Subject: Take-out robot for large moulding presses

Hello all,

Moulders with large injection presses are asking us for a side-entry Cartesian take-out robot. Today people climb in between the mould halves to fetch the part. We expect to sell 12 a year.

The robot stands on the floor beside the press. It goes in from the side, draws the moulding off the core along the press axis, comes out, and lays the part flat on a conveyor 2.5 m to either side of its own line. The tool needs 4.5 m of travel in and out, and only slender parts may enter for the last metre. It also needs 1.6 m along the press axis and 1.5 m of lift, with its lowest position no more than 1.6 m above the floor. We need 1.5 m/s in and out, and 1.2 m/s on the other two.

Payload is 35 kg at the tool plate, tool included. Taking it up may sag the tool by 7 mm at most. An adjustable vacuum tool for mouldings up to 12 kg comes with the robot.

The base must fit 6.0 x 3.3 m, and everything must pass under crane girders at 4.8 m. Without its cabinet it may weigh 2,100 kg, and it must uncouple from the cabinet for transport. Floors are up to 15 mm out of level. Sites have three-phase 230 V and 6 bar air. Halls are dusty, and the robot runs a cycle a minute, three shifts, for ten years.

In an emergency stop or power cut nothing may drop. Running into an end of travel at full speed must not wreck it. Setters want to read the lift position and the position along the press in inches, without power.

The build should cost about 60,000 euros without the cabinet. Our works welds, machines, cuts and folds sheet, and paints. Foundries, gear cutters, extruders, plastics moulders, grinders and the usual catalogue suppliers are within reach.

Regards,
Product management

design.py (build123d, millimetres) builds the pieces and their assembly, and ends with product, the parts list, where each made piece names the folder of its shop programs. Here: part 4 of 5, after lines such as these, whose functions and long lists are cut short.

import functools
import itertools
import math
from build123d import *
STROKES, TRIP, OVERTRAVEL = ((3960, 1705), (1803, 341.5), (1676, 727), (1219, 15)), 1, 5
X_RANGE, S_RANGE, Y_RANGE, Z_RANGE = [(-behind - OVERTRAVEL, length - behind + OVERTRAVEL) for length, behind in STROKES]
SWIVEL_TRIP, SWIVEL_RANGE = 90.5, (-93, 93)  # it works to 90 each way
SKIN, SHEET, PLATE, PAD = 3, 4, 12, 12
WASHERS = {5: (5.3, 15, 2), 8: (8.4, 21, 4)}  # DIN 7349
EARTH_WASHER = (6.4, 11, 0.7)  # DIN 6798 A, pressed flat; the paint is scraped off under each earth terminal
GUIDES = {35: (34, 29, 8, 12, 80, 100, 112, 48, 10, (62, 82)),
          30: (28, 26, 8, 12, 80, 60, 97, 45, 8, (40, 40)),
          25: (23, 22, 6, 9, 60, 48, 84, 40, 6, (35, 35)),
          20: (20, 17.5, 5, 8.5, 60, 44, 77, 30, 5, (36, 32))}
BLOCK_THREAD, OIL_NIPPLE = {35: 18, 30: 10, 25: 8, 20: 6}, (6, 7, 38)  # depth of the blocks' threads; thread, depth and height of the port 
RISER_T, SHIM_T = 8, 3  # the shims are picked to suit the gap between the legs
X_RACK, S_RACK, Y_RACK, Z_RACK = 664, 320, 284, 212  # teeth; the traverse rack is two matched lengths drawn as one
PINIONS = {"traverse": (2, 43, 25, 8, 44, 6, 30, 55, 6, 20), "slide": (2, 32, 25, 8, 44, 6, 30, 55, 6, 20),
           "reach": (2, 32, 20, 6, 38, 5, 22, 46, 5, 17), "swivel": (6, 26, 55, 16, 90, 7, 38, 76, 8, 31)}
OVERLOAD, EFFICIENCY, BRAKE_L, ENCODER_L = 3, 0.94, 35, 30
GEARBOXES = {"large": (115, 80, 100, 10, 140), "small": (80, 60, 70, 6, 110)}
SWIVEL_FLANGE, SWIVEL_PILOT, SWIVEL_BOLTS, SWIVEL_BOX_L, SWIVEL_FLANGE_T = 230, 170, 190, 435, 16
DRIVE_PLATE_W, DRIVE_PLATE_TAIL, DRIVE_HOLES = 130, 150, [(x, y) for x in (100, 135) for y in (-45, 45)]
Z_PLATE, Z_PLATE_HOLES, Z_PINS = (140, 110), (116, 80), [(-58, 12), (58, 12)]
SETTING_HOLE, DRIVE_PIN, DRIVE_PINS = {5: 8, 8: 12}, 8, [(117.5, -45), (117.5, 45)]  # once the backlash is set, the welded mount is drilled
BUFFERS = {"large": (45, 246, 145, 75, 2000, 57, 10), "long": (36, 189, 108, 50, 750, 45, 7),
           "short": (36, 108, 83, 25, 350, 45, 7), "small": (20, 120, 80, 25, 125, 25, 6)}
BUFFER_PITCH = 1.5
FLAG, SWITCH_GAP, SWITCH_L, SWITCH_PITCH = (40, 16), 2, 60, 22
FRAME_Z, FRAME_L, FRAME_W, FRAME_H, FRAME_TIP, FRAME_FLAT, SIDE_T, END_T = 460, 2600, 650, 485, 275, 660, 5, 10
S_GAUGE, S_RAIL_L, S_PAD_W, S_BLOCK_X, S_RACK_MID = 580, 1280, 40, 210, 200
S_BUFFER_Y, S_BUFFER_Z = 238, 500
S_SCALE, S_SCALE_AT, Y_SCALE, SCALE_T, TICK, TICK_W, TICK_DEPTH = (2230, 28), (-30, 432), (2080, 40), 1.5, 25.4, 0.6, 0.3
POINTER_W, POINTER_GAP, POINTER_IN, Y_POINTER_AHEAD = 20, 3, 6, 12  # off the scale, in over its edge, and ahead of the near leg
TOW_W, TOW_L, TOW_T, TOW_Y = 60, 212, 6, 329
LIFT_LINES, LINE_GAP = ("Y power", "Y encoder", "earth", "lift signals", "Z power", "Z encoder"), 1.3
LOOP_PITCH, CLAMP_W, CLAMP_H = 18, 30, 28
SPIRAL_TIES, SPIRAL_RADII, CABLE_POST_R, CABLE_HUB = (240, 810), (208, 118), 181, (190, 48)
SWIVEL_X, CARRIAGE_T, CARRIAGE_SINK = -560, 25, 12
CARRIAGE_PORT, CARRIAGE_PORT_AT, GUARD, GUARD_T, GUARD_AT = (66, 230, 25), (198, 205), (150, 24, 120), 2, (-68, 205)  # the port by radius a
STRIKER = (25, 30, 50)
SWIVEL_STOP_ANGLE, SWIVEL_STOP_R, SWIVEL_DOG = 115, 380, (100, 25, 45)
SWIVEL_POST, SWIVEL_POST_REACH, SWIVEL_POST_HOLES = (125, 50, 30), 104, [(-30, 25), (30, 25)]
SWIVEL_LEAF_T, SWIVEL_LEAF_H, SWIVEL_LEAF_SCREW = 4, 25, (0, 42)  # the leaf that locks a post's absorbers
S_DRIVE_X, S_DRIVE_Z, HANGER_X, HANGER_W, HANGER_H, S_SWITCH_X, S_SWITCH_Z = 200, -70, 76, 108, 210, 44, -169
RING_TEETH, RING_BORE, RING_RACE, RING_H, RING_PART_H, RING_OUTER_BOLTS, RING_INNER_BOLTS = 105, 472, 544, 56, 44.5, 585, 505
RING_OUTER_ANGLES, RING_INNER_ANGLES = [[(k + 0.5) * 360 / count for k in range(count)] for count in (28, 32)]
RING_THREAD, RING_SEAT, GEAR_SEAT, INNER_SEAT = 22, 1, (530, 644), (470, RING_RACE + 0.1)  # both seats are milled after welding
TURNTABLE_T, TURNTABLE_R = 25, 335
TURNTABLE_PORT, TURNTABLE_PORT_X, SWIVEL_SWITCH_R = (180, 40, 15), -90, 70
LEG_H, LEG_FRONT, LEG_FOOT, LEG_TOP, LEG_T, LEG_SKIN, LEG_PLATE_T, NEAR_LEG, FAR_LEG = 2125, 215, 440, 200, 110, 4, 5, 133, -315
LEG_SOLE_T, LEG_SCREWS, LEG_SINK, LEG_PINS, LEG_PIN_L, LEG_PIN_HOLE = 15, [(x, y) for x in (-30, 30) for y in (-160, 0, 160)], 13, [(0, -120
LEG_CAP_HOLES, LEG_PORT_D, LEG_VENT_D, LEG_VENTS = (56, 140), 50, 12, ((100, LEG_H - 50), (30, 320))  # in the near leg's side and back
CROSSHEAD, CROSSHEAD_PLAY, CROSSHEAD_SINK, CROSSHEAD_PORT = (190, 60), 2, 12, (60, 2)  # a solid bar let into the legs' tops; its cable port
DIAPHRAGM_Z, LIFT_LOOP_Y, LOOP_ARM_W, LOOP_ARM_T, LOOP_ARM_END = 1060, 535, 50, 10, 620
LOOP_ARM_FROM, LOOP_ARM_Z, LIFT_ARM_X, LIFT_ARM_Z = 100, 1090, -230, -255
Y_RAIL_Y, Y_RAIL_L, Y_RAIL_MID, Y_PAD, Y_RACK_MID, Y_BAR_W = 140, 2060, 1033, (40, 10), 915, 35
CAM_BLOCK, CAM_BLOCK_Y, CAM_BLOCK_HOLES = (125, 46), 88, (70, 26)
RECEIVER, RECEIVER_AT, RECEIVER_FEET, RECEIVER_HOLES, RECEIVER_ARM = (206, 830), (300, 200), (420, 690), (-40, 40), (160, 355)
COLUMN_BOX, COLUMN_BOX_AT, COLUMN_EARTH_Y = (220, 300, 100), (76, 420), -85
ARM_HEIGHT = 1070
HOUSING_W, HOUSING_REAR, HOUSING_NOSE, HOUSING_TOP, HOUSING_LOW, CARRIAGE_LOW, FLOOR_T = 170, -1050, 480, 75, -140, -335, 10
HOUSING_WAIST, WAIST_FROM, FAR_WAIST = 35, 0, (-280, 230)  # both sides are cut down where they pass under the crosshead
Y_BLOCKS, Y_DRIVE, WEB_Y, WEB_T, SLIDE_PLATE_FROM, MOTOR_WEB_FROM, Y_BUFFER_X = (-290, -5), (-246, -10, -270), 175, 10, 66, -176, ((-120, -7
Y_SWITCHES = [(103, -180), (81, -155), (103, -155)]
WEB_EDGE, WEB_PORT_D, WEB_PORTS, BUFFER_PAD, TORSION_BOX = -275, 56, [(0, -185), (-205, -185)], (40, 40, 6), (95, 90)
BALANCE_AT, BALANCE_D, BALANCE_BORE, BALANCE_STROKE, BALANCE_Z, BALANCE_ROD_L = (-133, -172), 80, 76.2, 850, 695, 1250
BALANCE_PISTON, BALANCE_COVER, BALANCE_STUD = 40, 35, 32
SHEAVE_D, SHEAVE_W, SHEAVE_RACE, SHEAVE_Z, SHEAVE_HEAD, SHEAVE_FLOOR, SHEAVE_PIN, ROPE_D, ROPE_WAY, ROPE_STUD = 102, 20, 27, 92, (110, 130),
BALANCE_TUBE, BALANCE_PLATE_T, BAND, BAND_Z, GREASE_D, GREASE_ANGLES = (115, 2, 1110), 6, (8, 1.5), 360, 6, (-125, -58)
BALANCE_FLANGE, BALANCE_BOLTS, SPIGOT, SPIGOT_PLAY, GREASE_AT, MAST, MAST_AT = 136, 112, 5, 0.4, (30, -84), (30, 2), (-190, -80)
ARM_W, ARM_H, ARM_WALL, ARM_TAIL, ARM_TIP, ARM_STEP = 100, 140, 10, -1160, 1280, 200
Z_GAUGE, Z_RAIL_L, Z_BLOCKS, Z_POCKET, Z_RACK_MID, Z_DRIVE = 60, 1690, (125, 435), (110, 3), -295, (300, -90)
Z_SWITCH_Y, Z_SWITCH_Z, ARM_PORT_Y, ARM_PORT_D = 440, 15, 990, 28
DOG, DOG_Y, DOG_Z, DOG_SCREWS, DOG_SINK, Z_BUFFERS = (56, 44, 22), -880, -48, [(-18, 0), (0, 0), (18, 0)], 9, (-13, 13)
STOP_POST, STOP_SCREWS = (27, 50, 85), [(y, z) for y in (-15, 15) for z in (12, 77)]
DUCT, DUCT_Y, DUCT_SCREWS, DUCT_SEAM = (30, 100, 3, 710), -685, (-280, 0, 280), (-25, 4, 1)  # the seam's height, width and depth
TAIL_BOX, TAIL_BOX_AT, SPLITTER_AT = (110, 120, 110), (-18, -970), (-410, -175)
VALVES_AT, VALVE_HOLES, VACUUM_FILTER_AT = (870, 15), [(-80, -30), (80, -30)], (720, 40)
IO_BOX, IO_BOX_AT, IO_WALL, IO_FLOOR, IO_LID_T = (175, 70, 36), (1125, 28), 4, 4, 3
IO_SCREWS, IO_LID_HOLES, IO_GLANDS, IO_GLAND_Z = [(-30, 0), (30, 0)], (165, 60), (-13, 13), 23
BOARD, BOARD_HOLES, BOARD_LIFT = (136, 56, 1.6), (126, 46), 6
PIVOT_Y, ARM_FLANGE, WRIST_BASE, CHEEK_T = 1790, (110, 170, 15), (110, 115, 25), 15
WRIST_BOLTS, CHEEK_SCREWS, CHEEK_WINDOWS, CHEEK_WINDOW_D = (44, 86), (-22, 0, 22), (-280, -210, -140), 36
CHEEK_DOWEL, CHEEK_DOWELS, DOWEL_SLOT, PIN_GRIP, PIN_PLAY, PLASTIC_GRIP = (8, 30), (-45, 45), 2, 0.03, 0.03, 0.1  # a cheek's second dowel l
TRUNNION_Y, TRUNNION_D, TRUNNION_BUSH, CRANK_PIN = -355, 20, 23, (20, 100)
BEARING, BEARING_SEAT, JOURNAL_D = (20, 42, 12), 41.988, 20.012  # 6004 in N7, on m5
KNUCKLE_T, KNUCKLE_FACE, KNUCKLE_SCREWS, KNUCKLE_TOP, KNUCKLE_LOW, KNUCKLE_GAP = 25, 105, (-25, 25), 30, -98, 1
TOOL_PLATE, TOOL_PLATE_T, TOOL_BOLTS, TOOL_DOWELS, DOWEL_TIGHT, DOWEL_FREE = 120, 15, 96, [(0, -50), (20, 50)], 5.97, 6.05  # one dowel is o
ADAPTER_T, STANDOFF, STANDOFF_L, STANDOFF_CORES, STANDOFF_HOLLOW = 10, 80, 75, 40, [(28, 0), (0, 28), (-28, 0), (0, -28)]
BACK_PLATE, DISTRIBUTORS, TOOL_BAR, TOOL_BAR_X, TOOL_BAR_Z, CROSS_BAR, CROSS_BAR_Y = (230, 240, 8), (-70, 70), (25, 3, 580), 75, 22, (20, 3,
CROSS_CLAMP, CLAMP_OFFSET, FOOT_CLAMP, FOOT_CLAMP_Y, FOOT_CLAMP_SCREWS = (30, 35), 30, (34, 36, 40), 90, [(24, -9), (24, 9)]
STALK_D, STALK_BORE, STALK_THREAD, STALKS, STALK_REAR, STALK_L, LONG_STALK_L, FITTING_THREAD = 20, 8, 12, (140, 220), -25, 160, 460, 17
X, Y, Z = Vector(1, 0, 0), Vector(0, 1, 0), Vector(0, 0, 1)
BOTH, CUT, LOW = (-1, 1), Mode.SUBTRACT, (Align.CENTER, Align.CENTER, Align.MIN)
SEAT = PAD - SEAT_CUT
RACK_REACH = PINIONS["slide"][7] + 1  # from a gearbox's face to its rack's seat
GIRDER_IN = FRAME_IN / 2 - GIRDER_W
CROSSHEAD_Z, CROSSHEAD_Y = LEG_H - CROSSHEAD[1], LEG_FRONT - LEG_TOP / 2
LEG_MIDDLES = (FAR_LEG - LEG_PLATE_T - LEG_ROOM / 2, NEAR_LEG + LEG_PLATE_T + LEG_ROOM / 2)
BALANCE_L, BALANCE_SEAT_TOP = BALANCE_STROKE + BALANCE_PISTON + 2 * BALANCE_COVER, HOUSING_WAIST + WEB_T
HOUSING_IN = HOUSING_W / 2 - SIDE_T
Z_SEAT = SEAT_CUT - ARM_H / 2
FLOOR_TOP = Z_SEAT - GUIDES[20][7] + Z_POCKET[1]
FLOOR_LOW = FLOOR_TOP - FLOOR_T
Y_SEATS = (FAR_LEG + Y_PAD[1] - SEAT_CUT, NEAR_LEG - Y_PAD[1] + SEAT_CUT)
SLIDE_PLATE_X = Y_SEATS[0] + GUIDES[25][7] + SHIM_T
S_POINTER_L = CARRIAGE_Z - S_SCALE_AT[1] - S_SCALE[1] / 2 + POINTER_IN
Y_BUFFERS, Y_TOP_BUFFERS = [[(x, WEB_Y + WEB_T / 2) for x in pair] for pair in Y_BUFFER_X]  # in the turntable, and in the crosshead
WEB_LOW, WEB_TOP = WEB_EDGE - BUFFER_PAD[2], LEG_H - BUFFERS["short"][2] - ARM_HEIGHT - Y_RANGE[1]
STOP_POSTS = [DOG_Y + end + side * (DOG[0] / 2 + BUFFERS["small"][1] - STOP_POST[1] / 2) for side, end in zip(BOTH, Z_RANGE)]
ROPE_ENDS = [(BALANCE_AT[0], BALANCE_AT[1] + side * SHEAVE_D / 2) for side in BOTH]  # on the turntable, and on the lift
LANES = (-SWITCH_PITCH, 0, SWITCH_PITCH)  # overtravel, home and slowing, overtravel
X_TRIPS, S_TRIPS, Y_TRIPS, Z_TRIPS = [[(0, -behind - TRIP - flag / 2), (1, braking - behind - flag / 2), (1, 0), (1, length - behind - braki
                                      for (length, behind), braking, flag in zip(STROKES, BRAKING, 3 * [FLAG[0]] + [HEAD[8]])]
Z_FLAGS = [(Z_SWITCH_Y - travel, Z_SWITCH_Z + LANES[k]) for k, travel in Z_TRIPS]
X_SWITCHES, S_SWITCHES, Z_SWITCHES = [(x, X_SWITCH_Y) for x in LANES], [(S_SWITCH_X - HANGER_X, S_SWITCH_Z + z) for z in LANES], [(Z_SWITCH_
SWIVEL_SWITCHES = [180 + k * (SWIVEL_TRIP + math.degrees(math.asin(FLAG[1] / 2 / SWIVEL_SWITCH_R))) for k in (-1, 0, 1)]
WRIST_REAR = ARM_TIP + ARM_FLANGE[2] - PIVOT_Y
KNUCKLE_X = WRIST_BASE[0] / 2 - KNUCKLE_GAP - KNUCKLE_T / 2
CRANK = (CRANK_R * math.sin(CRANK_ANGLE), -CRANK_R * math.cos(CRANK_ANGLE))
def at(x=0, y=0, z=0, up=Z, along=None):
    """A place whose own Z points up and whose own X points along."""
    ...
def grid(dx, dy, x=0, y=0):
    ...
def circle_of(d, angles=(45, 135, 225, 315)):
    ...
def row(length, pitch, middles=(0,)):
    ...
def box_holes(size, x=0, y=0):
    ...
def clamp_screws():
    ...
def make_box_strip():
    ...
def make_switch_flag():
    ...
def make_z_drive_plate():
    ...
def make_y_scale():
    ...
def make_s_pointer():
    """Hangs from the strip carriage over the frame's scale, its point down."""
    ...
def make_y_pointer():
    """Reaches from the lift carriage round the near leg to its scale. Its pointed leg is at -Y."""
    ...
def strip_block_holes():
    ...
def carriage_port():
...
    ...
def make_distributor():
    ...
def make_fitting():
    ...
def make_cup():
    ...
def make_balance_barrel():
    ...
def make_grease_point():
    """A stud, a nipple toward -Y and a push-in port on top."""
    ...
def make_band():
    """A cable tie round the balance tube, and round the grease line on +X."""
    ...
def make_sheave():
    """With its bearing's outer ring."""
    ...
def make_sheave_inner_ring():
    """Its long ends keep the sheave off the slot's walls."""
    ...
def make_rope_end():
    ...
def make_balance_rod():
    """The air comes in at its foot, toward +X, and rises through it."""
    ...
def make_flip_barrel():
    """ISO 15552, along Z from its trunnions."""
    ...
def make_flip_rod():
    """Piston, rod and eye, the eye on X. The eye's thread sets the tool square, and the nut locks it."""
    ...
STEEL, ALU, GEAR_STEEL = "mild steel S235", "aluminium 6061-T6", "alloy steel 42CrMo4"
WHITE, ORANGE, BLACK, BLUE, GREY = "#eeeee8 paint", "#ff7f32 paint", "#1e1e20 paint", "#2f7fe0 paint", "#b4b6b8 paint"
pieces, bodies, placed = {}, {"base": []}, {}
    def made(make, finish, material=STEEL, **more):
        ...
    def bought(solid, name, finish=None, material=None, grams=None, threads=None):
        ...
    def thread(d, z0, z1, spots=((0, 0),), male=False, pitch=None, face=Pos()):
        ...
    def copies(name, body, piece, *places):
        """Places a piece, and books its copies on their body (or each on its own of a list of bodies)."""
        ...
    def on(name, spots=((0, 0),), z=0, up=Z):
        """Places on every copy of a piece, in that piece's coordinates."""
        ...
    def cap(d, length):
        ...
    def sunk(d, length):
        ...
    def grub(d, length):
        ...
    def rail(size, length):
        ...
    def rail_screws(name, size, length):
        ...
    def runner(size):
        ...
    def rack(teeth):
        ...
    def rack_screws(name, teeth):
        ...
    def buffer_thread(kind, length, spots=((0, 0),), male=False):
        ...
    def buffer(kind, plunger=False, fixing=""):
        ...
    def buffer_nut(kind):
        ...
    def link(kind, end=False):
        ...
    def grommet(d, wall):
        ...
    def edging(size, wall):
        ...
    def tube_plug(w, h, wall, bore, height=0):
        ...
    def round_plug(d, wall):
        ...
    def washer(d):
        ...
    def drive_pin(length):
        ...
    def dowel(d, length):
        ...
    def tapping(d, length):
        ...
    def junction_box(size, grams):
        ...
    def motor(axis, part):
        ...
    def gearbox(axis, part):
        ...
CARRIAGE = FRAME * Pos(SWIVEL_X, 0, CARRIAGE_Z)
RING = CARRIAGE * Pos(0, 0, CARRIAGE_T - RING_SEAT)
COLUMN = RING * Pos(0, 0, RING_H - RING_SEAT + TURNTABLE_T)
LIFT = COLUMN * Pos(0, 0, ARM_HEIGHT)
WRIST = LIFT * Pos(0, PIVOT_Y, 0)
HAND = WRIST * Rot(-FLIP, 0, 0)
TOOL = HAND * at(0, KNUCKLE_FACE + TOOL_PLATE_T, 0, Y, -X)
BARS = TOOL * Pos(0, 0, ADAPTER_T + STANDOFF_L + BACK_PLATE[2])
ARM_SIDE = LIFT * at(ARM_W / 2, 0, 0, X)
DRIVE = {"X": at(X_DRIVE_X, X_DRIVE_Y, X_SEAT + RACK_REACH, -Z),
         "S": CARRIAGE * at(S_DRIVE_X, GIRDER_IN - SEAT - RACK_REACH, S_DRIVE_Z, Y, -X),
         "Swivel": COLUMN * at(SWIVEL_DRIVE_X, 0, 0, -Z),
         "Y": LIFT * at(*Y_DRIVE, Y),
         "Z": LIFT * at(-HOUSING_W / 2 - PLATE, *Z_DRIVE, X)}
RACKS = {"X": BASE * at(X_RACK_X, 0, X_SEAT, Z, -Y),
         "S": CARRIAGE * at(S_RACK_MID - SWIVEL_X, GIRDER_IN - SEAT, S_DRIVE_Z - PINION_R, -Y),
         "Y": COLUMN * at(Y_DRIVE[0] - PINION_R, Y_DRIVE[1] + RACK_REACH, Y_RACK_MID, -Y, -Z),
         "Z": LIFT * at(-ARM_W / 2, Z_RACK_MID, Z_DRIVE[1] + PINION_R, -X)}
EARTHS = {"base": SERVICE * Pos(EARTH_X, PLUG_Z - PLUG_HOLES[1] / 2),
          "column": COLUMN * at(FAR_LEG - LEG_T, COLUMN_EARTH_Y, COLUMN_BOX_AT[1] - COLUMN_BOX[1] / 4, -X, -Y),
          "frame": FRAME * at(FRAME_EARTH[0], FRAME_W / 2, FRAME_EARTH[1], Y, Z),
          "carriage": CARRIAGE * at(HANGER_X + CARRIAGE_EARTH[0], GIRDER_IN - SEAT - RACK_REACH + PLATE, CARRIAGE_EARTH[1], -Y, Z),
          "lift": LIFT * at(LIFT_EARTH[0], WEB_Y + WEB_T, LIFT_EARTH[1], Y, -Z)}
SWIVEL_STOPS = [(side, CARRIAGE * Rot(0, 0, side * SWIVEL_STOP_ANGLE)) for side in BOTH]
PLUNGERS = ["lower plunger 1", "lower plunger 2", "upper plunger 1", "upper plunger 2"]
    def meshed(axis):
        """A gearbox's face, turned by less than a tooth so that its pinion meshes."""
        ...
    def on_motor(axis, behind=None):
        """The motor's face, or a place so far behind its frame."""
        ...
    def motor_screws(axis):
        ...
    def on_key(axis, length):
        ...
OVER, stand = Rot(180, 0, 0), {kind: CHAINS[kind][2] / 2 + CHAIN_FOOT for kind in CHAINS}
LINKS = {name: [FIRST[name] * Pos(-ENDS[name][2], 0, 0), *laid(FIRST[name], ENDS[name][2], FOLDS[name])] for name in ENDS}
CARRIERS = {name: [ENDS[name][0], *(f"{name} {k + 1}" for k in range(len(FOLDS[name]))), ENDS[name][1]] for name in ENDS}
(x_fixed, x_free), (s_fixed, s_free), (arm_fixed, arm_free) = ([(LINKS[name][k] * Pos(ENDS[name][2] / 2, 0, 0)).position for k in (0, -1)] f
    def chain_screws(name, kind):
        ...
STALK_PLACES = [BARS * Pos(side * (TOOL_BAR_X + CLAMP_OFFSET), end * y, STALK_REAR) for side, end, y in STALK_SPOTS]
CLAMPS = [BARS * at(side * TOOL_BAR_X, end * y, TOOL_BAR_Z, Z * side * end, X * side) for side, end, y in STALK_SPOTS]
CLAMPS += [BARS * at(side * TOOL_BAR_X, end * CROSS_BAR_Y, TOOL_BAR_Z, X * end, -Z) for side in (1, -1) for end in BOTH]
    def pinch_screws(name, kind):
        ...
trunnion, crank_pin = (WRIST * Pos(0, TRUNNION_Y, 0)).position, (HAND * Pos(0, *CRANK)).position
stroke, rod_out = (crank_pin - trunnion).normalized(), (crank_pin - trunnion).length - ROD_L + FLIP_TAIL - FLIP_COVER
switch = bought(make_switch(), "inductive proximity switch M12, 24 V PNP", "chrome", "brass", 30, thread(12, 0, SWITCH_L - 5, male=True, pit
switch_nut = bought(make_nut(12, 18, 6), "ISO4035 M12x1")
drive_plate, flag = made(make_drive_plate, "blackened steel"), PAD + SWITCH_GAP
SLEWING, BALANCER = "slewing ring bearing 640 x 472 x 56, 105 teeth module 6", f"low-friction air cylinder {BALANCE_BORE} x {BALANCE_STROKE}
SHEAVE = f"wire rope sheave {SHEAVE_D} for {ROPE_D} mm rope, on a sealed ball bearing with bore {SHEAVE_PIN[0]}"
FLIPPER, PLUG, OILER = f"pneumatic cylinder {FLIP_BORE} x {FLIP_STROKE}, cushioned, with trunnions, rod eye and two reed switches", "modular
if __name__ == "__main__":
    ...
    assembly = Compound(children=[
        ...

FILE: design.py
        *copies("X drive pin", "frame", drive_pin(2 * PLATE), *on("X drive plate", DRIVE_PINS)),  # X drive pin
        *copies("X gearbox", "frame", gearbox("X", "case"), DRIVE["X"]),  # X gearbox
        *copies("X gearbox screw", "frame", cap(10, 25), *on("X gearbox", circle_of(GEARBOXES["large"][2]), PLATE)),  # X gearbox screw
        *copies("X output shaft", "X pinion", gearbox("X", "output"), meshed("X")),  # X output shaft
        *copies("X pinion", "X pinion", made(make_traverse_pinion, "blackened steel", GEAR_STEEL), meshed("X")),  # X pinion
        *copies("X set screw", "X pinion", grub(6, 6), on_key("X", 6)),  # X set screw
        *copies("X end washer", "X pinion", gearbox("X", "washer"), *on("X pinion", z=shaft_end("traverse"))),  # X end washer
        *copies("X end screw", "X pinion", gearbox("X", "screw"), *on("X pinion", z=PINIONS["traverse"][7])),  # X end screw
        *copies("X sun shaft", "X rotor", gearbox("X", "input"), on_motor("X")),  # X sun shaft
        *copies("X rotor", "X rotor", motor("X", "rotor"), on_motor("X")),  # X rotor
        *copies("X motor", "frame", motor("X", "stator"), on_motor("X")),  # X motor
        *copies("X brake", "frame", motor("X", "brake"), on_motor("X", BRAKE_L)),  # X brake
        *copies("X encoder", "frame", motor("X", "encoder"), on_motor("X", BRAKE_L + ENCODER_L)),  # X encoder
        *copies("X motor cap", "frame", motor("X", "cap"), on_motor("X", 0)),  # X motor cap
        *copies("X motor screw", "frame", cap(12, 40), *motor_screws("X")),  # X motor screw

        *copies("S block", "carriage", runner(30), *[CARRIAGE * Pos(x, y, -RISER_T - GUIDES[30][7]) for x, y in grid(2 * S_BLOCK_X, S_GAUGE)]),  # S block
        *copies("Block riser", "carriage", made(make_block_riser, ORANGE), *on("S block", z=GUIDES[30][7])),  # Block riser
        *copies("Carriage plate", "carriage", made(make_carriage_plate, ORANGE), CARRIAGE),  # Carriage plate
        *copies("S block screw", "carriage", cap(8, 30), *on("Carriage plate", strip_block_holes(), CARRIAGE_T - CARRIAGE_SINK)),  # S block screw
        *copies("Cable guard", "carriage", made(make_cable_guard, ORANGE), CARRIAGE * at(*GUARD_AT, -GUARD[1], Z, Y)),  # Cable guard
        *copies("S pointer", "carriage", made(make_s_pointer, ORANGE), CARRIAGE * Pos(S_SCALE_AT[0] + row(S_SCALE[0], TICK)[0] + STROKES[1][1] - SWIVEL_X, -FRAME_W / 2 - SCALE_T - POINTER_GAP - SHEET / 2, -S_POINTER_L)),  # S pointer
        *copies("Carriage edging", "carriage", edging(CARRIAGE_PORT, CARRIAGE_T), CARRIAGE * carriage_port() * Pos(0, 0, CARRIAGE_T)),  # Carriage edging
        *copies("Striker", "carriage", made(make_striker, ORANGE), *[CARRIAGE * Pos(x, y, -STRIKER[2]) for x, y in grid(FRAME_L - 2 * BUFFERS["long"][1] - (S_RANGE[1] - S_RANGE[0]) - STRIKER[0], 2 * S_BUFFER_Y)]),  # Striker
        *copies("S drive hanger", "carriage", made(make_s_drive_hanger, ORANGE, threads=thread(12, 0, PLATE, S_SWITCHES, pitch=1)), CARRIAGE * at(HANGER_X, GIRDER_IN - SEAT - RACK_REACH + 2 * PLATE, 0, -Y)),  # S drive hanger
        *copies("Tow arm", "carriage", made(make_tow_arm, ORANGE), Pos(s_free.X - TOW_W / 2, TOW_Y + TOW_L, s_free.Z - stand["flat"] - TOW_T)),  # Tow arm
        *copies("Swivel flag", "carriage", made(make_switch_flag, ORANGE), CARRIAGE * at(-SWIVEL_SWITCH_R - PAD / 2, 0, CARRIAGE_T + FLAG[0] / 2, X, Z)),  # Swivel flag
        *copies("Cable post", "carriage", made(make_switch_flag, ORANGE), CARRIAGE * Rot(0, 0, SPIRAL_TIES[0]) * at(CABLE_POST_R, 0, CARRIAGE_T + FLAG[0] / 2, X, Z)),  # Cable post
        *copies("Swivel post", "carriage", made(make_swivel_post, ORANGE, threads=buffer_thread("large", SWIVEL_POST[2], SWIVEL_POST_HOLES)), *[place * at(SWIVEL_STOP_R, side * SWIVEL_POST_REACH, CARRIAGE_T, Y * side, X * -side) for side, place in SWIVEL_STOPS]),  # Swivel post
        *copies("Swivel buffer", "carriage", buffer("large", fixing=", set with low-strength thread lock"), *on("Swivel post", SWIVEL_POST_HOLES, BUFFERS["large"][1] - SWIVEL_POST_REACH, -Z)),  # Swivel buffer
        *copies("Swivel post screw", "carriage", cap(6, 20), *on("Swivel post", [SWIVEL_LEAF_SCREW], 0, -Z)),  # Swivel post screw
        *copies("S switch", "carriage", switch, *[CARRIAGE * at(S_SWITCH_X, GIRDER_IN - flag, S_SWITCH_Z + z, -Y) for z in LANES]),  # S switch
        *copies("S switch nut", "carriage", switch_nut, *on("S drive hanger", S_SWITCHES, PLATE)),  # S switch nut
        *copies("S drive plate", "carriage", drive_plate, DRIVE["S"]),  # S drive plate
        *copies("S drive washer", "carriage", washer(8), *on("S drive plate", DRIVE_HOLES, 0, -Z)),  # S drive washer
        *copies("S drive screw", "carriage", cap(8, 25), *on("S drive washer", z=WASHERS[8][2])),  # S drive screw
        *copies("S drive pin", "carriage", drive_pin(2 * PLATE), *on("S drive plate", DRIVE_PINS)),  # S drive pin
        *copies("S gearbox", "carriage", gearbox("S", "case"), DRIVE["S"]),  # S gearbox
        *copies("S gearbox screw", "carriage", cap(10, 25), *on("S gearbox", circle_of(GEARBOXES["large"][2]), PLATE)),  # S gearbox screw
        *copies("S output shaft", "S pinion", gearbox("S", "output"), meshed("S")),  # S output shaft
        *copies("S pinion", "S pinion", made(make_slide_pinion, "blackened steel", GEAR_STEEL), meshed("S")),  # S pinion
        *copies("S set screw", "S pinion", grub(6, 6), on_key("S", 6)),  # S set screw
        *copies("S end washer", "S pinion", gearbox("S", "washer"), *on("S pinion", z=shaft_end("slide"))),  # S end washer
        *copies("S end screw", "S pinion", gearbox("S", "screw"), *on("S pinion", z=PINIONS["slide"][7])),  # S end screw
        *copies("S sun shaft", "S rotor", gearbox("S", "input"), on_motor("S")),  # S sun shaft
        *copies("S rotor", "S rotor", motor("S", "rotor"), on_motor("S")),  # S rotor
        *copies("S motor", "carriage", motor("S", "stator"), on_motor("S")),  # S motor
        *copies("S brake", "carriage", motor("S", "brake"), on_motor("S", BRAKE_L)),  # S brake
        *copies("S encoder", "carriage", motor("S", "encoder"), on_motor("S", BRAKE_L + ENCODER_L)),  # S encoder
        *copies("S motor cap", "carriage", motor("S", "cap"), on_motor("S", 0)),  # S motor cap
        *copies("S motor screw", "carriage", cap(8, 25), *motor_screws("S")),  # S motor screw
        *copies("Ring gear", "carriage", bought(make_ring_gear(), SLEWING, "blackened steel", "steel", 25000, thread(12, 0, RING_THREAD, circle_of(RING_OUTER_BOLTS, RING_OUTER_ANGLES))), RING * Rot(0, 0, 180)),  # Ring gear
        *copies("Ring gear screw", "carriage", cap(12, 30), *on("Carriage plate", circle_of(RING_OUTER_BOLTS, RING_OUTER_ANGLES), CARRIAGE_SINK, -Z)),  # Ring gear screw

        *copies("Inner ring", "column", bought(make_inner_ring(), SLEWING, "blackened steel", "steel", 18000), RING),  # Inner ring
        *copies("Turntable", "column", made(make_turntable, ORANGE, threads=thread(12, 0, TURNTABLE_T, circle_of(2 * SWIVEL_SWITCH_R, SWIVEL_SWITCHES), pitch=1) + buffer_thread("short", TURNTABLE_T, Y_BUFFERS)), COLUMN * Pos(0, 0, -TURNTABLE_T)),  # Turntable
        *copies("Turntable screw", "column", bought(make_hexagon_screw(12, 65), "ISO4017 M12x65"), *on("Inner ring", circle_of(RING_INNER_BOLTS, RING_INNER_ANGLES), RING_H - RING_PART_H, -Z)),  # Turntable screw
        *copies("Swivel dog", "column", made(make_swivel_dog, ORANGE), *[COLUMN * Rot(0, 0, side * SWIVEL_STOP_ANGLE - end) * at(SWIVEL_STOP_R, -side * SWIVEL_DOG[1] / 2, -TURNTABLE_T, -Z) for side, end in zip(BOTH, SWIVEL_RANGE)]),  # Swivel dog
        *copies("Cable hub", "column", made(make_cable_hub, ORANGE), *on("Turntable", up=-Z)),  # Cable hub
        *copies("Leg plate", "column", made(make_leg_plate, ORANGE), *[COLUMN * at(x, 0, 0, X) for x in (FAR_LEG - LEG_PLATE_T, NEAR_LEG)]),  # Leg plate
        *copies("Near leg", "column", made(make_near_leg, ORANGE), COLUMN * at(NEAR_LEG + LEG_PLATE_T, 0, 0, X)),  # Near leg
        *copies("Far leg", "column", made(make_far_leg, ORANGE), COLUMN * at(FAR_LEG - LEG_PLATE_T, 0, 0, X)),  # Far leg
        *copies("Leg diaphragm", "column", made(make_leg_diaphragm, ORANGE), *[COLUMN * Pos(x, 0, DIAPHRAGM_Z) for x in LEG_MIDDLES]),  # Leg diaphragm
        *copies("Leg sole", "column", made(make_leg_sole, ORANGE), *[COLUMN * Pos(x, 0) for x in LEG_MIDDLES]),  # Leg sole
        *copies("Leg pin", "column", drive_pin(LEG_PIN_L), *on("Leg sole", LEG_PINS, PLATE - LEG_PIN_L)),  # Leg pin
        *copies("Leg screw", "column", cap(12, 30), *on("Turntable", under_legs(LEG_SCREWS), LEG_SINK, -Z)),  # Leg screw
        *copies("Loop arm", "column", made(make_loop_arm, ORANGE), COLUMN * at(FAR_LEG - LEG_T - LOOP_ARM_T, 0, LOOP_ARM_Z, X)),  # Loop arm
        *copies("Receiver arm", "column", made(make_receiver_arm, ORANGE), *[COLUMN * at(FAR_LEG - LEG_T - LOOP_ARM_T, 0, RECEIVER_AT[1] + z, X) for z in RECEIVER_FEET]),  # Receiver arm
        *copies("Receiver", "column", bought(make_receiver(), "aluminium air receiver 25 l, 11 bar, with check valve, safety valve and drain", "aluminium", "aluminium", 5500, thread(8, 7, -3, [(y, z) for y in RECEIVER_HOLES for z in RECEIVER_FEET], face=at(RECEIVER[0] / 2, up=X))), COLUMN * Pos(FAR_LEG - LEG_T - LOOP_ARM_T - RECEIVER[0] / 2 - 7, *RECEIVER_AT)),  # Receiver
        *copies("Receiver screw", "column", cap(8, 18), *on("Receiver arm", [(RECEIVER_AT[0] + y, 0) for y in RECEIVER_HOLES], LOOP_ARM_T)),  # Receiver screw
        *copies("Box strip", "column", made(make_box_strip, ORANGE), COLUMN * at(FAR_LEG - LEG_T + LEG_SKIN, 0, COLUMN_BOX_AT[1] - COLUMN_BOX[1] / 4, X)),  # Box strip
        *copies("Y rail pad", "column", made(make_y_rail_pad, ORANGE), *[COLUMN * at(x, Y_RAIL_Y, Y_RAIL_MID, X * -side, Z) for side, x in zip(BOTH, Y_SEATS)]),  # Y rail pad
        *copies("Leg cap", "column", made(make_leg_cap, ORANGE), *[COLUMN * Pos(x, 0, CROSSHEAD_Z - PLATE) for x in LEG_MIDDLES]),  # Leg cap
        *copies("Crosshead", "column", made(make_crosshead, ORANGE, ALU, threads=buffer_thread("short", CROSSHEAD[1], Y_TOP_BUFFERS)), COLUMN * Pos(0, 0, CROSSHEAD_Z)),  # Crosshead
        *copies("Crosshead screw", "column", cap(10, 60), *on("Crosshead", crosshead_screws(), CROSSHEAD[1] - CROSSHEAD_SINK)),  # Crosshead screw

        *copies("Leg grommet", "column", grommet(LEG_PORT_D, PLATE), COLUMN * Pos(LEG_MIDDLES[0], CROSSHEAD_Y, CROSSHEAD_Z)),  # Leg grommet
        *copies("Turntable grommet", "column", edging(TURNTABLE_PORT, TURNTABLE_T), COLUMN * Pos(TURNTABLE_PORT_X, SPIRAL_RADII[1])),  # Turntable grommet
        *copies("Y rack bar", "column", made(make_y_rack_bar, ORANGE), RACKS["Y"]),  # Y rack bar
        *copies("Y flag", "column", made(make_switch_flag, ORANGE), *[LIFT * Pos(0, 0, travel) * at(FAR_LEG, *Y_SWITCHES[k], X, Z) for k, travel in Y_TRIPS[1:]]),  # Y flag
        *copies("Y cam block", "column", made(make_cam_block, GREY), COLUMN * at(FAR_LEG, CAM_BLOCK_Y, cam_block_z(), X, Z)),  # Y cam block
        *copies("Cam block screw", "column", cap(5, 12), *on("Y cam block", grid(*CAM_BLOCK_HOLES), PAD / 2)),  # Cam block screw
        *copies("Y scale", "column", made(make_y_scale, "aluminium", "aluminium 5052-H32"), COLUMN * at(NEAR_LEG + LEG_T, LEG_FRONT - 2 * SKIN - Y_SCALE[1] / 2, LEG_H / 2, X, -Z)),  # Y scale
        *copies("Y rail", "column", rail(25, Y_RAIL_L), *placed["Y rail pad"]),  # Y rail
        *copies("Y rail screw", "column", cap(6, 20), *rail_screws("Y rail", 25, Y_RAIL_L)),  # Y rail screw
        *copies("Y rack", "column", rack(Y_RACK), RACKS["Y"]),  # Y rack
        *copies("Y rack screw", "column", cap(6, 25), *rack_screws("Y rack", Y_RACK)),  # Y rack screw
        *copies("Y buffer", "column", buffer("short"), *[LIFT * at(*spot, Y_RANGE[0] + WEB_LOW - BUFFERS["short"][2]) for spot in Y_BUFFERS], *[COLUMN * at(*spot, LEG_H, -Z) for spot in Y_TOP_BUFFERS]),  # Y buffer
        *copies("Y buffer plunger", PLUNGERS, buffer("short", True), *placed["Y buffer"]),  # Y buffer plunger
        *copies("Y buffer nut", "column", buffer_nut("short"), *[COLUMN * at(*spot) for spot in Y_BUFFERS], *[COLUMN * at(*spot, CROSSHEAD_Z, -Z) for spot in Y_TOP_BUFFERS]),  # Y buffer nut
        *copies("Column box", "column", junction_box(COLUMN_BOX, 3200), COLUMN * at(FAR_LEG - LEG_T, *COLUMN_BOX_AT, -X, -Y)),  # Column box
        *copies("Column box screw", "column", cap(5, 16), *on("Column box", box_holes(COLUMN_BOX), 4)),  # Column box screw
        *copies("Swivel switch", "column", switch, *on("Carriage plate", circle_of(2 * SWIVEL_SWITCH_R, SWIVEL_SWITCHES), CARRIAGE_T + FLAG[0] + SWITCH_GAP)),  # Swivel switch
        *copies("Swivel switch nut", "column", switch_nut, *on("Turntable", circle_of(2 * SWIVEL_SWITCH_R, SWIVEL_SWITCHES), TURNTABLE_T)),  # Swivel switch nut
        *copies("Swivel gearbox", "column", gearbox("Swivel", "case"), DRIVE["Swivel"]),  # Swivel gearbox
        *copies("Swivel gearbox screw", "column", cap(12, 30), *on("Swivel gearbox", grid(SWIVEL_BOLTS, SWIVEL_BOLTS), -SWIVEL_FLANGE_T, -Z)),  # Swivel gearbox screw
        *copies("Swivel output shaft", "Swivel pinion", gearbox("Swivel", "output"), meshed("Swivel")),  # Swivel output shaft
        *copies("Swivel pinion", "Swivel pinion", made(make_swivel_pinion, "blackened steel", GEAR_STEEL), meshed("Swivel")),  # Swivel pinion
        *copies("Swivel set screw", "Swivel pinion", grub(8, 10), on_key("Swivel", 10)),  # Swivel set screw
        *copies("Swivel end washer", "Swivel pinion", gearbox("Swivel", "washer"), *on("Swivel pinion", z=shaft_end("swivel"))),  # Swivel end washer
        *copies("Swivel end screw", "Swivel pinion", gearbox("Swivel", "screw"), *on("Swivel pinion", z=PINIONS["swivel"][7])),  # Swivel end screw
        *copies("Swivel sun shaft", "Swivel rotor", gearbox("Swivel", "input"), on_motor("Swivel")),  # Swivel sun shaft
        *copies("Swivel rotor", "Swivel rotor", motor("Swivel", "rotor"), on_motor("Swivel")),  # Swivel rotor
        *copies("Swivel motor", "column", motor("Swivel", "stator"), on_motor("Swivel")),  # Swivel motor
        *copies("Swivel brake", "column", motor("Swivel", "brake"), on_motor("Swivel", BRAKE_L)),  # Swivel brake
        *copies("Swivel encoder", "column", motor("Swivel", "encoder"), on_motor("Swivel", BRAKE_L + ENCODER_L)),  # Swivel encoder
        *copies("Swivel motor cap", "column", motor("Swivel", "cap"), on_motor("Swivel", 0)),  # Swivel motor cap
        *copies("Swivel motor screw", "column", cap(8, 25), *motor_screws("Swivel")),  # Swivel motor screw
        *copies("Balance rod", "column", bought(make_balance_rod(), BALANCER, "chrome", "steel", 4000, thread(12, 0, -20, male=True)), COLUMN * Pos(*BALANCE_AT)),  # Balance rod

        *copies("Y block", "lift", runner(25), *[LIFT * at(x, Y_RAIL_Y, z, X * -side, Z) for side, x in zip(BOTH, Y_SEATS) for z in Y_BLOCKS]),  # Y block
        *copies("Block shim", "lift", made(make_block_shim, "blackened steel"), *on("Y block", z=GUIDES[25][7])[:2]),  # Block shim
        *copies("Housing side", "lift", made(make_housing_side, ORANGE), LIFT * at(HOUSING_IN, 0, 0, X)),  # Housing side
        *copies("Housing far side", "lift", made(make_housing_far_side, ORANGE, threads=thread(12, 0, SIDE_T, Z_SWITCHES, pitch=1)), LIFT * at(-HOUSING_W / 2, 0, 0, X)),  # Housing far side
        *copies("Housing floor", "lift", made(make_housing_floor, ORANGE), LIFT * Pos(0, 0, FLOOR_LOW)),  # Housing floor
        *copies("Front web", "lift", made(make_front_web, ORANGE), LIFT * at(0, WEB_Y + WEB_T, 0, -Y)),  # Front web
        *copies("Motor web", "lift", made(make_motor_web, ORANGE), LIFT * at(0, Y_DRIVE[1] + 2 * PLATE, 0, -Y)),  # Motor web
        *copies("Slide plate", "lift", made(make_slide_plate, ORANGE, threads=thread(12, 0, WEB_T, Y_SWITCHES, pitch=1)), LIFT * at(SLIDE_PLATE_X, 0, 0, X)),  # Slide plate
        *copies("Balance shelf", "lift", made(make_balance_shelf, ORANGE), LIFT * Pos(0, 0, HOUSING_LOW)),  # Balance shelf
        *copies("Torsion angle", "lift", made(make_torsion_angle, ORANGE), LIFT * Pos(SLIDE_PLATE_X + WEB_T, WEB_Y, HOUSING_LOW + WEB_T + TORSION_BOX[1])),  # Torsion angle
        *copies("Balance mast", "lift", made(make_balance_mast, ORANGE), LIFT * at(*MAST_AT, 0, X, Z)),  # Balance mast
        *copies("Balance seat", "lift", made(make_balance_seat, ORANGE), LIFT * Pos(*BALANCE_AT, HOUSING_WAIST)),  # Balance seat
        *copies("Balance tube", "lift", made(make_balance_tube, WHITE, ALU), *on("Balance seat", z=WEB_T - SPIGOT)),  # Balance tube
        *copies("Balance flange", "lift", made(make_balance_flange, WHITE, ALU), *on("Balance seat", z=WEB_T)),  # Balance flange
        *copies("Balance cap", "lift", made(make_balance_cap, WHITE, ALU), LIFT * Pos(*BALANCE_AT, BALANCE_TUBE[2] - BALANCE_PLATE_T)),  # Balance cap
        *copies("Balance screw", "lift", cap(6, 16), *on("Balance flange", grid(BALANCE_BOLTS, BALANCE_BOLTS), BALANCE_PLATE_T)),  # Balance screw
        *copies("Grease fitting", "lift", bought(make_oil_nipple(), f"push-in fitting M6 for {GREASE_D} mm tube", "blackened steel", "steel", None, thread(OIL_NIPPLE[0], 0, 2 - OIL_NIPPLE[1], male=True)), *on("Balance cap", z=BALANCE_PLATE_T)),  # Grease fitting
        *copies("Grease point", "lift", bought(make_grease_point(), f"remote grease nipple with M6 stud, for {GREASE_D} mm tube", "zinc steel", "steel", None, thread(6, 0, -8, male=True)), *on("Balance seat", [GREASE_AT], WEB_T)),  # Grease point
        *copies("Cable tie", "lift", bought(make_band(), "cable tie 450 x 8", "black plastic", "PA6"), LIFT * Pos(*BALANCE_AT, BAND_Z) * Rot(0, 0, GREASE_ANGLES[1])),  # Cable tie
        *copies("Nose rib", "lift", made(make_nose_rib, ORANGE), LIFT * at(0, HOUSING_NOSE - WEB_T, FLOOR_LOW, -Z)),  # Nose rib
        *copies("Buffer pad", "lift", made(make_buffer_pad, ORANGE), *[LIFT * at(*spot, WEB_LOW) for spot in Y_BUFFERS], *[LIFT * at(*spot, WEB_TOP, -Z) for spot in Y_TOP_BUFFERS]),  # Buffer pad
        *copies("Block keeper", "lift", made(make_switch_flag, ORANGE), *[LIFT * at(HOUSING_W / 2, Y_RAIL_Y - side * (GUIDES[25][5] + FLAG[1]) / 2, z, X, Z) for side, z in zip(BOTH, Y_BLOCKS)]),  # Block keeper
        *copies("Y pointer", "lift", made(make_y_pointer, ORANGE), LIFT * at(HOUSING_W / 2, LEG_FRONT + Y_POINTER_AHEAD, LEG_H / 2 - row(Y_SCALE[0], TICK)[-1] - ARM_HEIGHT + STROKES[2][1] - POINTER_W / 2, -Y, Z)),  # Y pointer
        *copies("Lift loop arm", "lift", made(make_lift_loop_arm, ORANGE), LIFT * at(LIFT_ARM_X, 0, LIFT_ARM_Z, X)),  # Lift loop arm
        *copies("Front web grommet", "lift", grommet(WEB_PORT_D, WEB_T), *on("Front web", WEB_PORTS, 0, -Z)),  # Front web grommet
        *copies("Motor web grommet", "lift", grommet(WEB_PORT_D, PLATE), *on("Motor web", WEB_PORTS[:1], PLATE)),  # Motor web grommet
        *copies("Far block screw", "lift", cap(6, 20), *on("Slide plate", lift_block_holes(), WEB_T)),  # Far block screw
        *copies("Near block screw", "lift", cap(6, 12), *on("Housing side", lift_block_holes(), 0, -Z)),  # Near block screw
        *copies("Y switch", "lift", switch, *[LIFT * at(FAR_LEG + flag, y, z, X) for y, z in Y_SWITCHES]),  # Y switch
        *copies("Y switch nut", "lift", switch_nut, *on("Slide plate", Y_SWITCHES, WEB_T)),  # Y switch nut
        *copies("Y drive plate", "lift", drive_plate, DRIVE["Y"]),  # Y drive plate
        *copies("Y drive washer", "lift", washer(8), *on("Y drive plate", DRIVE_HOLES, 0, -Z)),  # Y drive washer
        *copies("Y drive screw", "lift", cap(8, 25), *on("Y drive washer", z=WASHERS[8][2])),  # Y drive screw
        *copies("Y drive pin", "lift", drive_pin(2 * PLATE), *on("Y drive plate", DRIVE_PINS)),  # Y drive pin
        *copies("Y gearbox", "lift", gearbox("Y", "case"), DRIVE["Y"]),  # Y gearbox
        *copies("Y gearbox screw", "lift", cap(10, 25), *on("Y gearbox", circle_of(GEARBOXES["large"][2]), PLATE)),  # Y gearbox screw
        *copies("Y output shaft", "Y pinion", gearbox("Y", "output"), meshed("Y")),  # Y output shaft
        *copies("Y pinion", "Y pinion", made(make_slide_pinion, "blackened steel", GEAR_STEEL), meshed("Y")),  # Y pinion
        *copies("Y set screw", "Y pinion", grub(6, 6), on_key("Y", 6)),  # Y set screw
        *copies("Y end washer", "Y pinion", gearbox("Y", "washer"), *on("Y pinion", z=shaft_end("slide"))),  # Y end washer
        *copies("Y end screw", "Y pinion", gearbox("Y", "screw"), *on("Y pinion", z=PINIONS["slide"][7])),  # Y end screw
        *copies("Y sun shaft", "Y rotor", gearbox("Y", "input"), on_motor("Y")),  # Y sun shaft
        *copies("Y rotor", "Y rotor", motor("Y", "rotor"), on_motor("Y")),  # Y rotor
        *copies("Y motor", "lift", motor("Y", "stator"), on_motor("Y")),  # Y motor
        *copies("Y brake", "lift", motor("Y", "brake"), on_motor("Y", BRAKE_L)),  # Y brake
        *copies("Y encoder", "lift", motor("Y", "encoder"), on_motor("Y", BRAKE_L + ENCODER_L)),  # Y encoder
        *copies("Y motor cap", "lift", motor("Y", "cap"), on_motor("Y", 0)),  # Y motor cap
        *copies("Y motor screw", "lift", cap(8, 25), *motor_screws("Y")),  # Y motor screw
        *copies("Balance barrel", "balance stage", bought(make_balance_barrel(), BALANCER, BLACK, "aluminium", 2800, thread(16, BALANCE_L, BALANCE_L + BALANCE_STUD, male=True)), *on("Balance rod", z=BALANCE_Z)),  # Balance barrel
        *copies("Sheave head", "balance stage", made(make_sheave_head, "white plastic", "acetal (POM)"), *on("Balance barrel", z=BALANCE_L)),  # Sheave head
        *copies("Sheave", "balance sheave", bought(make_sheave(), SHEAVE, "#ecebe6 plastic", "PA6"), placed["Sheave head"][0] * at(0, 0, SHEAVE_Z, X)),  # Sheave
        *copies("Sheave inner ring", "balance stage", bought(make_sheave_inner_ring(), SHEAVE, "steel", "steel"), *placed["Sheave"]),  # Sheave inner ring
        *copies("Sheave pin", "balance stage", dowel(*SHEAVE_PIN), *on("Sheave", z=-SHEAVE_PIN[1] / 2)),  # Sheave pin
        *copies("Rope end", ["column", "lift"], bought(make_rope_end(), f"swaged stud terminal M{ROPE_STUD[0]} for {ROPE_D} mm wire rope, 9 kN", "steel", "stainless steel", None, thread(ROPE_STUD[0], 0, -ROPE_STUD[1], male=True)), COLUMN * Pos(*ROPE_ENDS[0]), *on("Balance shelf", ROPE_ENDS[1:], WEB_T)),  # Rope end
        *copies("Z block", "lift", runner(20), *[LIFT * at(side * Z_GAUGE / 2, y, Z_SEAT, -Z, Y) for side in BOTH for y in Z_BLOCKS]),  # Z block
        *copies("Z block screw", "lift", cap(5, 12), *on("Housing floor", reach_block_holes(), 0, -Z)),  # Z block screw
        *copies("Stop post", "lift", made(make_stop_post, "blackened steel", threads=thread(BUFFERS["small"][0], -STOP_POST[1] / 2, STOP_POST[1] / 2, [(0, z) for z in Z_BUFFERS], False, BUFFER_PITCH, at(0, 0, DOG_Z - FLOOR_TOP, Y))), *[LIFT * Pos(HOUSING_IN - STOP_POST[0] / 2, y, FLOOR_TOP) for y in STOP_POSTS]),  # Stop post
        *copies("Stop post screw", "lift", sunk(6, 20), *on("Housing side", stop_post_holes(), SIDE_T)),  # Stop post screw
        *copies("Z buffer", "lift", buffer("small"), *[place * at(0, side * STOP_POST[1] / 2, DOG_Z - FLOOR_TOP + z, Y * -side) for side, place in zip(BOTH, placed["Stop post"]) for z in Z_BUFFERS]),  # Z buffer
        *copies("Z buffer nut", "lift", buffer_nut("small"), *on("Z buffer", z=STOP_POST[1])),  # Z buffer nut
        *copies("Z switch", "lift", switch, *[LIFT * at(-ARM_W / 2 - 8 - SWITCH_GAP, y, z, -X) for y, z in Z_SWITCHES]),  # Z switch
        *copies("Z switch nut", "lift", switch_nut, *on("Housing far side", Z_SWITCHES, 0, -Z)),  # Z switch nut
        *copies("Z drive plate", "lift", made(make_z_drive_plate, "blackened steel"), DRIVE["Z"]),  # Z drive plate
        *copies("Z drive washer", "lift", washer(5), *on("Z drive plate", grid(*Z_PLATE_HOLES), 0, -Z)),  # Z drive washer
        *copies("Z drive screw", "lift", cap(5, 20), *on("Z drive washer", z=WASHERS[5][2])),  # Z drive screw
        *copies("Z drive pin", "lift", drive_pin(16), *on("Z drive plate", Z_PINS, PLATE + SIDE_T - 16)),  # Z drive pin
        *copies("Z gearbox", "lift", gearbox("Z", "case"), DRIVE["Z"]),  # Z gearbox
        *copies("Z gearbox screw", "lift", cap(6, 20), *on("Z gearbox", circle_of(GEARBOXES["small"][2]), PLATE)),  # Z gearbox screw
        *copies("Z output shaft", "Z pinion", gearbox("Z", "output"), meshed("Z")),  # Z output shaft
        *copies("Z pinion", "Z pinion", made(make_reach_pinion, "blackened steel", GEAR_STEEL), meshed("Z")),  # Z pinion
        *copies("Z set screw", "Z pinion", grub(5, 6), on_key("Z", 6)),  # Z set screw
        *copies("Z end washer", "Z pinion", gearbox("Z", "washer"), *on("Z pinion", z=shaft_end("reach"))),  # Z end washer
        *copies("Z end screw", "Z pinion", gearbox("Z", "screw"), *on("Z pinion", z=PINIONS["reach"][7])),  # Z end screw
        *copies("Z sun shaft", "Z rotor", gearbox("Z", "input"), on_motor("Z")),  # Z sun shaft
        *copies("Z rotor", "Z rotor", motor("Z", "rotor"), on_motor("Z")),  # Z rotor
        *copies("Z motor", "lift", motor("Z", "stator"), on_motor("Z")),  # Z motor
        *copies("Z brake", "lift", motor("Z", "brake"), on_motor("Z", BRAKE_L)),  # Z brake
        *copies("Z encoder", "lift", motor("Z", "encoder"), on_motor("Z", BRAKE_L + ENCODER_L)),  # Z encoder
        *copies("Z motor cap", "lift", motor("Z", "cap"), on_motor("Z", 0)),  # Z motor cap
        *copies("Z motor screw", "lift", cap(5, 16), *motor_screws("Z")),  # Z motor screw
        *copies("Cable duct", "lift", made(make_cable_duct, "aluminium", "aluminium 6063-T6"), LIFT * at(HOUSING_IN - DUCT[0] / 2, DUCT_Y, FLOOR_LOW - DUCT[1] / 2, Z, Y)),  # Cable duct
        *copies("Duct screw", "lift", tapping(4.8, 16), *on("Cable duct", [(x, 0) for x in DUCT_SCREWS], DUCT[1] / 2 + FLOOR_T)),  # Duct screw
        *copies("Duct plug", "lift", tube_plug(*DUCT[:3], 8), *[placed["Cable duct"][0] * at(side * DUCT[3] / 2, 0, 0, X * side) for side in BOTH]),  # Duct plug
        *copies("Sensor splitter", "lift", bought(make_splitter(), "three-way M12 sensor splitter 24 V", "black plastic", "PA6", 60), LIFT * at(HOUSING_IN, *SPLITTER_AT, X)),  # Sensor splitter
        *copies("Splitter screw", "lift", tapping(4.2, 16), *on("Sensor splitter", [(-18, 0), (18, 0)], 9)),  # Splitter screw
        *copies("Tail box", "lift", junction_box(TAIL_BOX, 800), LIFT * at(*TAIL_BOX_AT, FLOOR_LOW, -Z, Y)),  # Tail box
        *copies("Tail box screw", "lift", cap(5, 10), *on("Tail box", box_holes(TAIL_BOX), 4)),  # Tail box screw

        *copies("Inner arm", "arm", made(make_inner_arm, "#e6e0cf paint", ALU), LIFT * at(along=Y)),  # Inner arm
        *copies("Arm flange", "arm", made(make_arm_flange, "#e6e0cf paint", ALU), LIFT * at(0, ARM_TIP, 0, Y)),  # Arm flange
        *copies("Z rail", "arm", rail(20, Z_RAIL_L), *[LIFT * at(side * Z_GAUGE / 2, ARM_TAIL + Z_RAIL_L / 2, Z_SEAT, -Z, Y) for side in BOTH]),  # Z rail
        *copies("Z rail screw", "arm", cap(5, 16), *rail_screws("Z rail", 20, Z_RAIL_L)),  # Z rail screw
        *copies("Z rack", "arm", rack(Z_RACK), RACKS["Z"]),  # Z rack
        *copies("Z rack screw", "arm", cap(6, 25), *rack_screws("Z rack", Z_RACK)),  # Z rack screw
        *copies("Z flag screw", "arm", cap(8, 10), *[LIFT * at(-ARM_W / 2, y, z, -X) for y, z in Z_FLAGS]),  # Z flag screw
        *copies("Stop dog", "arm", made(make_stop_dog, "blackened steel"), ARM_SIDE * Pos(DOG_Y, DOG_Z)),  # Stop dog
        *copies("Stop dog screw", "arm", cap(8, 25), *on("Stop dog", DOG_SCREWS, DOG[2] - DOG_SINK)),  # Stop dog screw
        *copies("Valve terminal", "arm", bought(make_valve_terminal(), "valve terminal 24 V 4 x 1 W: 5/3 vented-centre flip valve with throttles and a pilot-operated check valve with hand vent in each line, normally open vacuum ejector with check valve, blow-off and switch", "#9a9890 paint", "aluminium", 950), ARM_SIDE * Pos(*VALVES_AT)),  # Valve terminal
        *copies("Valve screw", "arm", cap(5, 16), *on("Valve terminal", VALVE_HOLES, 8)),  # Valve screw
        *copies("Vacuum filter", "arm", bought(make_vacuum_filter(), "in-line vacuum filter with M6 stud", "#b8ae94 plastic", "PA6", 70, thread(6, 0, -8, male=True)), ARM_SIDE * Pos(*VACUUM_FILTER_AT)),  # Vacuum filter
        *copies("IO box", "arm", made(make_io_box, "black plastic", "PA12"), ARM_SIDE * Pos(*IO_BOX_AT)),  # IO box
        *copies("IO box screw", "arm", cap(4, 12), *on("IO box", IO_SCREWS, IO_FLOOR)),  # IO box screw
        *copies("IO board", "arm", made(make_io_board, "green plastic", "FR4"), *on("IO box", z=IO_FLOOR + BOARD_LIFT)),  # IO board
        *copies("Board screw", "arm", tapping(2.9, 9.5), *on("IO board", grid(*BOARD_HOLES), BOARD[2])),  # Board screw
        *copies("IO lid", "arm", made(make_io_lid, "clear", "acrylic"), *on("IO box", z=IO_BOX[2])),  # IO lid
        *copies("Lid screw", "arm", tapping(2.9, 9.5), *on("IO lid", grid(*IO_LID_HOLES), IO_LID_T)),  # Lid screw
        *copies("Gland", "arm", bought(make_gland(), "GLAND M12"), *[placed["IO box"][0] * at(side * IO_BOX[0] / 2, y, IO_GLAND_Z, X * side) for side in BOTH for y in IO_GLANDS]),  # Gland
        *copies("Gland nut", "arm", bought(make_nut(12, 18, 6), "ISO4035 M12x1.5"), *on("Gland", z=-IO_WALL, up=-Z)),  # Gland nut
        *copies("Arm grommet", "arm", grommet(ARM_PORT_D, ARM_WALL), LIFT * Pos(0, ARM_PORT_Y, ARM_H / 2)),  # Arm grommet
        *copies("Arm plug", "arm", tube_plug(ARM_W, ARM_H, ARM_WALL, 22, ARM_WALL - ARM_H / 2 + stand["slim"]), LIFT * at(0, ARM_TAIL + ARM_STEP, 0, -Y)),  # Arm plug
        *copies("Wrist base", "arm", made(make_wrist_base, "aluminium", ALU), *on("Arm flange", z=ARM_FLANGE[2])),  # Wrist base
        *copies("Wrist base screw", "arm", cap(8, 40), *on("Wrist base", grid(*WRIST_BOLTS), WRIST_BASE[2])),  # Wrist base screw
        *copies("Wrist cheek", "arm", made(make_wrist_cheek, "aluminium", ALU), *[WRIST * at(side * (WRIST_BASE[0] / 2 + CHEEK_T), 0, 0, X * -side) for side in BOTH]),  # Wrist cheek
        *copies("Cheek screw", "arm", cap(8, 30), *on("Wrist cheek", [(WRIST_REAR + WRIST_BASE[2] / 2, y) for y in CHEEK_SCREWS], 0, -Z)),  # Cheek screw
        *copies("Cheek dowel", "arm", dowel(*CHEEK_DOWEL), *on("Wrist cheek", [(WRIST_REAR + WRIST_BASE[2] / 2, y) for y in CHEEK_DOWELS])),  # Cheek dowel
        *copies("Trunnion bush", "arm", bought(make_ring(TRUNNION_D, TRUNNION_BUSH + 0.05, CHEEK_T), f"wrapped plain bush {TRUNNION_D} x {TRUNNION_BUSH} x {CHEEK_T}", "bronze", "bronze"), *on("Wrist cheek", [(TRUNNION_Y, 0)])),  # Trunnion bush
        *copies("Bearing outer ring", "arm", bought(make_ring(27.1, *BEARING[1:]), "BEARING 6004"), *on("Wrist cheek", z=CHEEK_T - BEARING[2])),  # Bearing outer ring
        *copies("Flip barrel", "flip barrel", bought(make_flip_barrel(), FLIPPER, "aluminium", "aluminium", 3400), at(*trunnion, stroke)),  # Flip barrel
        *copies("Flip rod", "flip rod", bought(make_flip_rod(), FLIPPER, "chrome", "steel", 1700), at(*crank_pin, stroke)),  # Flip rod

        *copies("Bearing inner ring", "hand", bought(make_bearing_inner_ring(), "BEARING 6004"), *placed["Bearing outer ring"]),  # Bearing inner ring
        *copies("Pivot shaft", "hand", made(make_pivot_shaft, "steel", GEAR_STEEL), WRIST * at(-WRIST_BASE[0] / 2 - BEARING[2], 0, 0, X)),  # Pivot shaft
        *copies("Knuckle", "hand", made(make_knuckle, "aluminium", ALU), *[HAND * at(side * KNUCKLE_X - KNUCKLE_T / 2, 0, 0, X) for side in BOTH]),  # Knuckle
        *copies("Knuckle set screw", "hand", grub(6, 12), *[HAND * at(side * KNUCKLE_X, CRANK[0], CRANK[1] - CRANK_PIN[0] / 2 - 12, -Z) for side in BOTH]),  # Knuckle set screw
        *copies("Crank pin", "hand", dowel(*CRANK_PIN), HAND * at(-CRANK_PIN[1] / 2, *CRANK, X)),  # Crank pin
        *copies("Tool plate", "hand", made(make_tool_plate, "aluminium", ALU), TOOL * Pos(0, 0, -TOOL_PLATE_T)),  # Tool plate
        *copies("Tool plate screw", "hand", cap(8, 20), *on("Tool plate", knuckle_screws(), TOOL_PLATE_T - 8.5)),  # Tool plate screw
        *copies("Tool dowel", "hand", dowel(6, 16), *on("Tool plate", TOOL_DOWELS, TOOL_PLATE_T - 10)),  # Tool dowel
        *copies("Tool adapter", "hand", made(make_tool_adapter, "aluminium", ALU), TOOL * at(0, 0, ADAPTER_T, -Z)),  # Tool adapter
        *copies("Adapter screw", "hand", cap(8, 25), *on("Tool adapter", grid(TOOL_BOLTS, TOOL_BOLTS), 0, -Z)),  # Adapter screw
        *copies("Tool standoff", "hand", made(make_tool_standoff, "aluminium", "aluminium 6063-T6"), TOOL * Pos(0, 0, ADAPTER_T)),  # Tool standoff
        *copies("Standoff screw", "hand", sunk(8, 25), *on("Tool adapter", grid(STANDOFF_CORES, STANDOFF_CORES), ADAPTER_T)),  # Standoff screw
        *copies("Tool back", "hand", made(make_tool_back, "aluminium", ALU), *on("Tool standoff", z=STANDOFF_L)),  # Tool back
        *copies("Tool back screw", "hand", cap(8, 20), *on("Tool back", grid(STANDOFF_CORES, STANDOFF_CORES), BACK_PLATE[2])),  # Tool back screw

        *copies("Foot clamp", "hand", made(make_foot_clamp, "aluminium", ALU), *[BARS * at(side * TOOL_BAR_X, end * FOOT_CLAMP_Y, TOOL_BAR_Z, Z, X * side) for end in BOTH for side in (1, -1)]),  # Foot clamp
        *copies("Foot clamp screw", "hand", cap(6, 20), *on("Foot clamp", FOOT_CLAMP_SCREWS, -TOOL_BAR_Z - BACK_PLATE[2], -Z)),  # Foot clamp screw
        *copies("Tool bar", "hand", made(make_tool_bar, "aluminium", ALU), *[BARS * at(side * TOOL_BAR_X, -TOOL_BAR[2] / 2, TOOL_BAR_Z, Y) for side in (1, -1)]),  # Tool bar
        *copies("Cross clamp", "hand", made(make_cross_clamp, "aluminium", ALU), *CLAMPS),  # Cross clamp
        *copies("Cross bar", "hand", made(make_cross_bar, "aluminium", ALU), *[BARS * at(-CROSS_BAR[2] / 2, end * CROSS_BAR_Y, TOOL_BAR_Z - CLAMP_OFFSET, X) for end in BOTH]),  # Cross bar
        *copies("Tool bar plug", "hand", round_plug(*TOOL_BAR[:2]), *on("Tool bar", up=-Z), *on("Tool bar", z=TOOL_BAR[2])),  # Tool bar plug
        *copies("Cross bar plug", "hand", round_plug(*CROSS_BAR[:2]), *on("Cross bar", up=-Z), *on("Cross bar", z=CROSS_BAR[2])),  # Cross bar plug
        *copies("Tool bar screw", "hand", cap(6, 35), *pinch_screws("Cross clamp", "bar"), *pinch_screws("Foot clamp", "foot")),  # Tool bar screw
        *copies("Stalk screw", "hand", cap(6, 30), *pinch_screws("Cross clamp", "stalk")),  # Stalk screw
        *copies("Long stalk", "hand", made(make_long_stalk, "aluminium", ALU), *STALK_PLACES[-2:]),  # Long stalk
        *copies("Short stalk", "hand", made(make_short_stalk, "aluminium", ALU), *STALK_PLACES[:-2]),  # Short stalk
        *copies("Stalk fitting", "hand", bought(make_fitting(), "vacuum-saving fitting M12 for 6 mm tube, which shuts off an uncovered cup", "steel", "stainless steel", None, thread(STALK_THREAD, 0, -FITTING_THREAD, male=True)), *on("Long stalk", up=-Z), *on("Short stalk", up=-Z)),  # Stalk fitting
        *copies("Suction cup", "hand", bought(make_cup(), "bellows suction cup 50 with M12 nipple", "#c9c4b4 rubber", "silicone", 30, thread(STALK_THREAD, 0, -14, male=True)), *on("Long stalk", z=LONG_STALK_L), *on("Short stalk", z=STALK_L)),  # Suction cup
        *copies("Distributor", "hand", bought(make_distributor(), "four-way vacuum distributor with M8 stud", "aluminium", "aluminium", 60, thread(8, 0, -8, male=True)), *on("Tool back", [(0, y) for y in DISTRIBUTORS], 0, -Z)),  # Distributor

        *copies("X chain end", ["base", "frame"], link("wide", True), LINKS["X chain"][0], LINKS["X chain"][-1] * OVER),  # X chain end
        *copies("X chain link", CARRIERS["X chain"][1:], link("wide"), *LINKS["X chain"][1:-1]),  # X chain link
        *copies("X chain screw", 2 * ["base"] + 2 * ["frame"], cap(6, 20), *chain_screws("X chain end", "wide")),  # X chain screw
        *copies("S chain end", ["frame", "carriage"], link("flat", True), LINKS["S chain"][0], LINKS["S chain"][-1] * OVER),  # S chain end
        *copies("S chain link", CARRIERS["S chain"][1:], link("flat"), *LINKS["S chain"][1:-1]),  # S chain link
        *copies("S chain screw", 2 * ["frame"] + 2 * ["carriage"], cap(6, 16), *chain_screws("S chain end", "flat")),  # S chain screw
        *copies("Loop clamp", ["column", "lift"], bought(make_loop_clamp(), f"split strain relief cable clamp, {len(LIFT_LINES)} ways", "black plastic", "PA6"), *[placed[name][0] * at(LIFT_LOOP_Y, 0, 0, -Z, Y) for name in ("Loop arm", "Lift loop arm")]),  # Loop clamp
        *copies("Loop clamp screw", 2 * ["column"] + 2 * ["lift"], cap(6, 35), *on("Loop clamp", clamp_screws(), CLAMP_H)),  # Loop clamp screw
        *copies("Arm chain end", ["column", "arm"], link("slim", True), LINKS["Arm chain"][0] * OVER, LINKS["Arm chain"][-1]),  # Arm chain end
        *copies("Arm chain link", CARRIERS["Arm chain"][1:], link("slim"), *LINKS["Arm chain"][1:-1]),  # Arm chain link
        *copies("Arm chain screw", 2 * ["column"] + 2 * ["arm"], cap(5, 16), *chain_screws("Arm chain end", "slim")),  # Arm chain screw
        *copies("Earth lug", list(EARTHS), bought(make_ring_lug(), "earth ring terminal M6, 6 mm2", "zinc steel", "copper"), *EARTHS.values()),  # Earth lug
        *copies("Earth washer", list(EARTHS), bought(make_ring(*EARTH_WASHER), "toothed lock washer DIN 6798 A for M6", "zinc steel", "spring steel"), *on("Earth lug", z=1)),  # Earth washer
        *copies("Earth screw", list(EARTHS), cap(6, 12), *on("Earth washer", z=EARTH_WASHER[2])),  # Earth screw
    ])

    def every(*names):
        """The copies of these pieces; a name with a number stands for itself."""
        return [copy for name in names for copy in ([f"{name}-{k + 1}" for k in range(len(placed[name]))] if name in placed else [name])]

    def place_of(copy):
        name, _, number = copy.rpartition("-")
        return placed[name][int(number) - 1]

    def joined(kind, ones, others):
        """Pair by pair, or all of the first to the one of the second."""
        ones, others = every(*ones.split(", ")), every(*others.split(", "))
        return [[one, others[k % len(others)], kind] for k, one in enumerate(ones)]
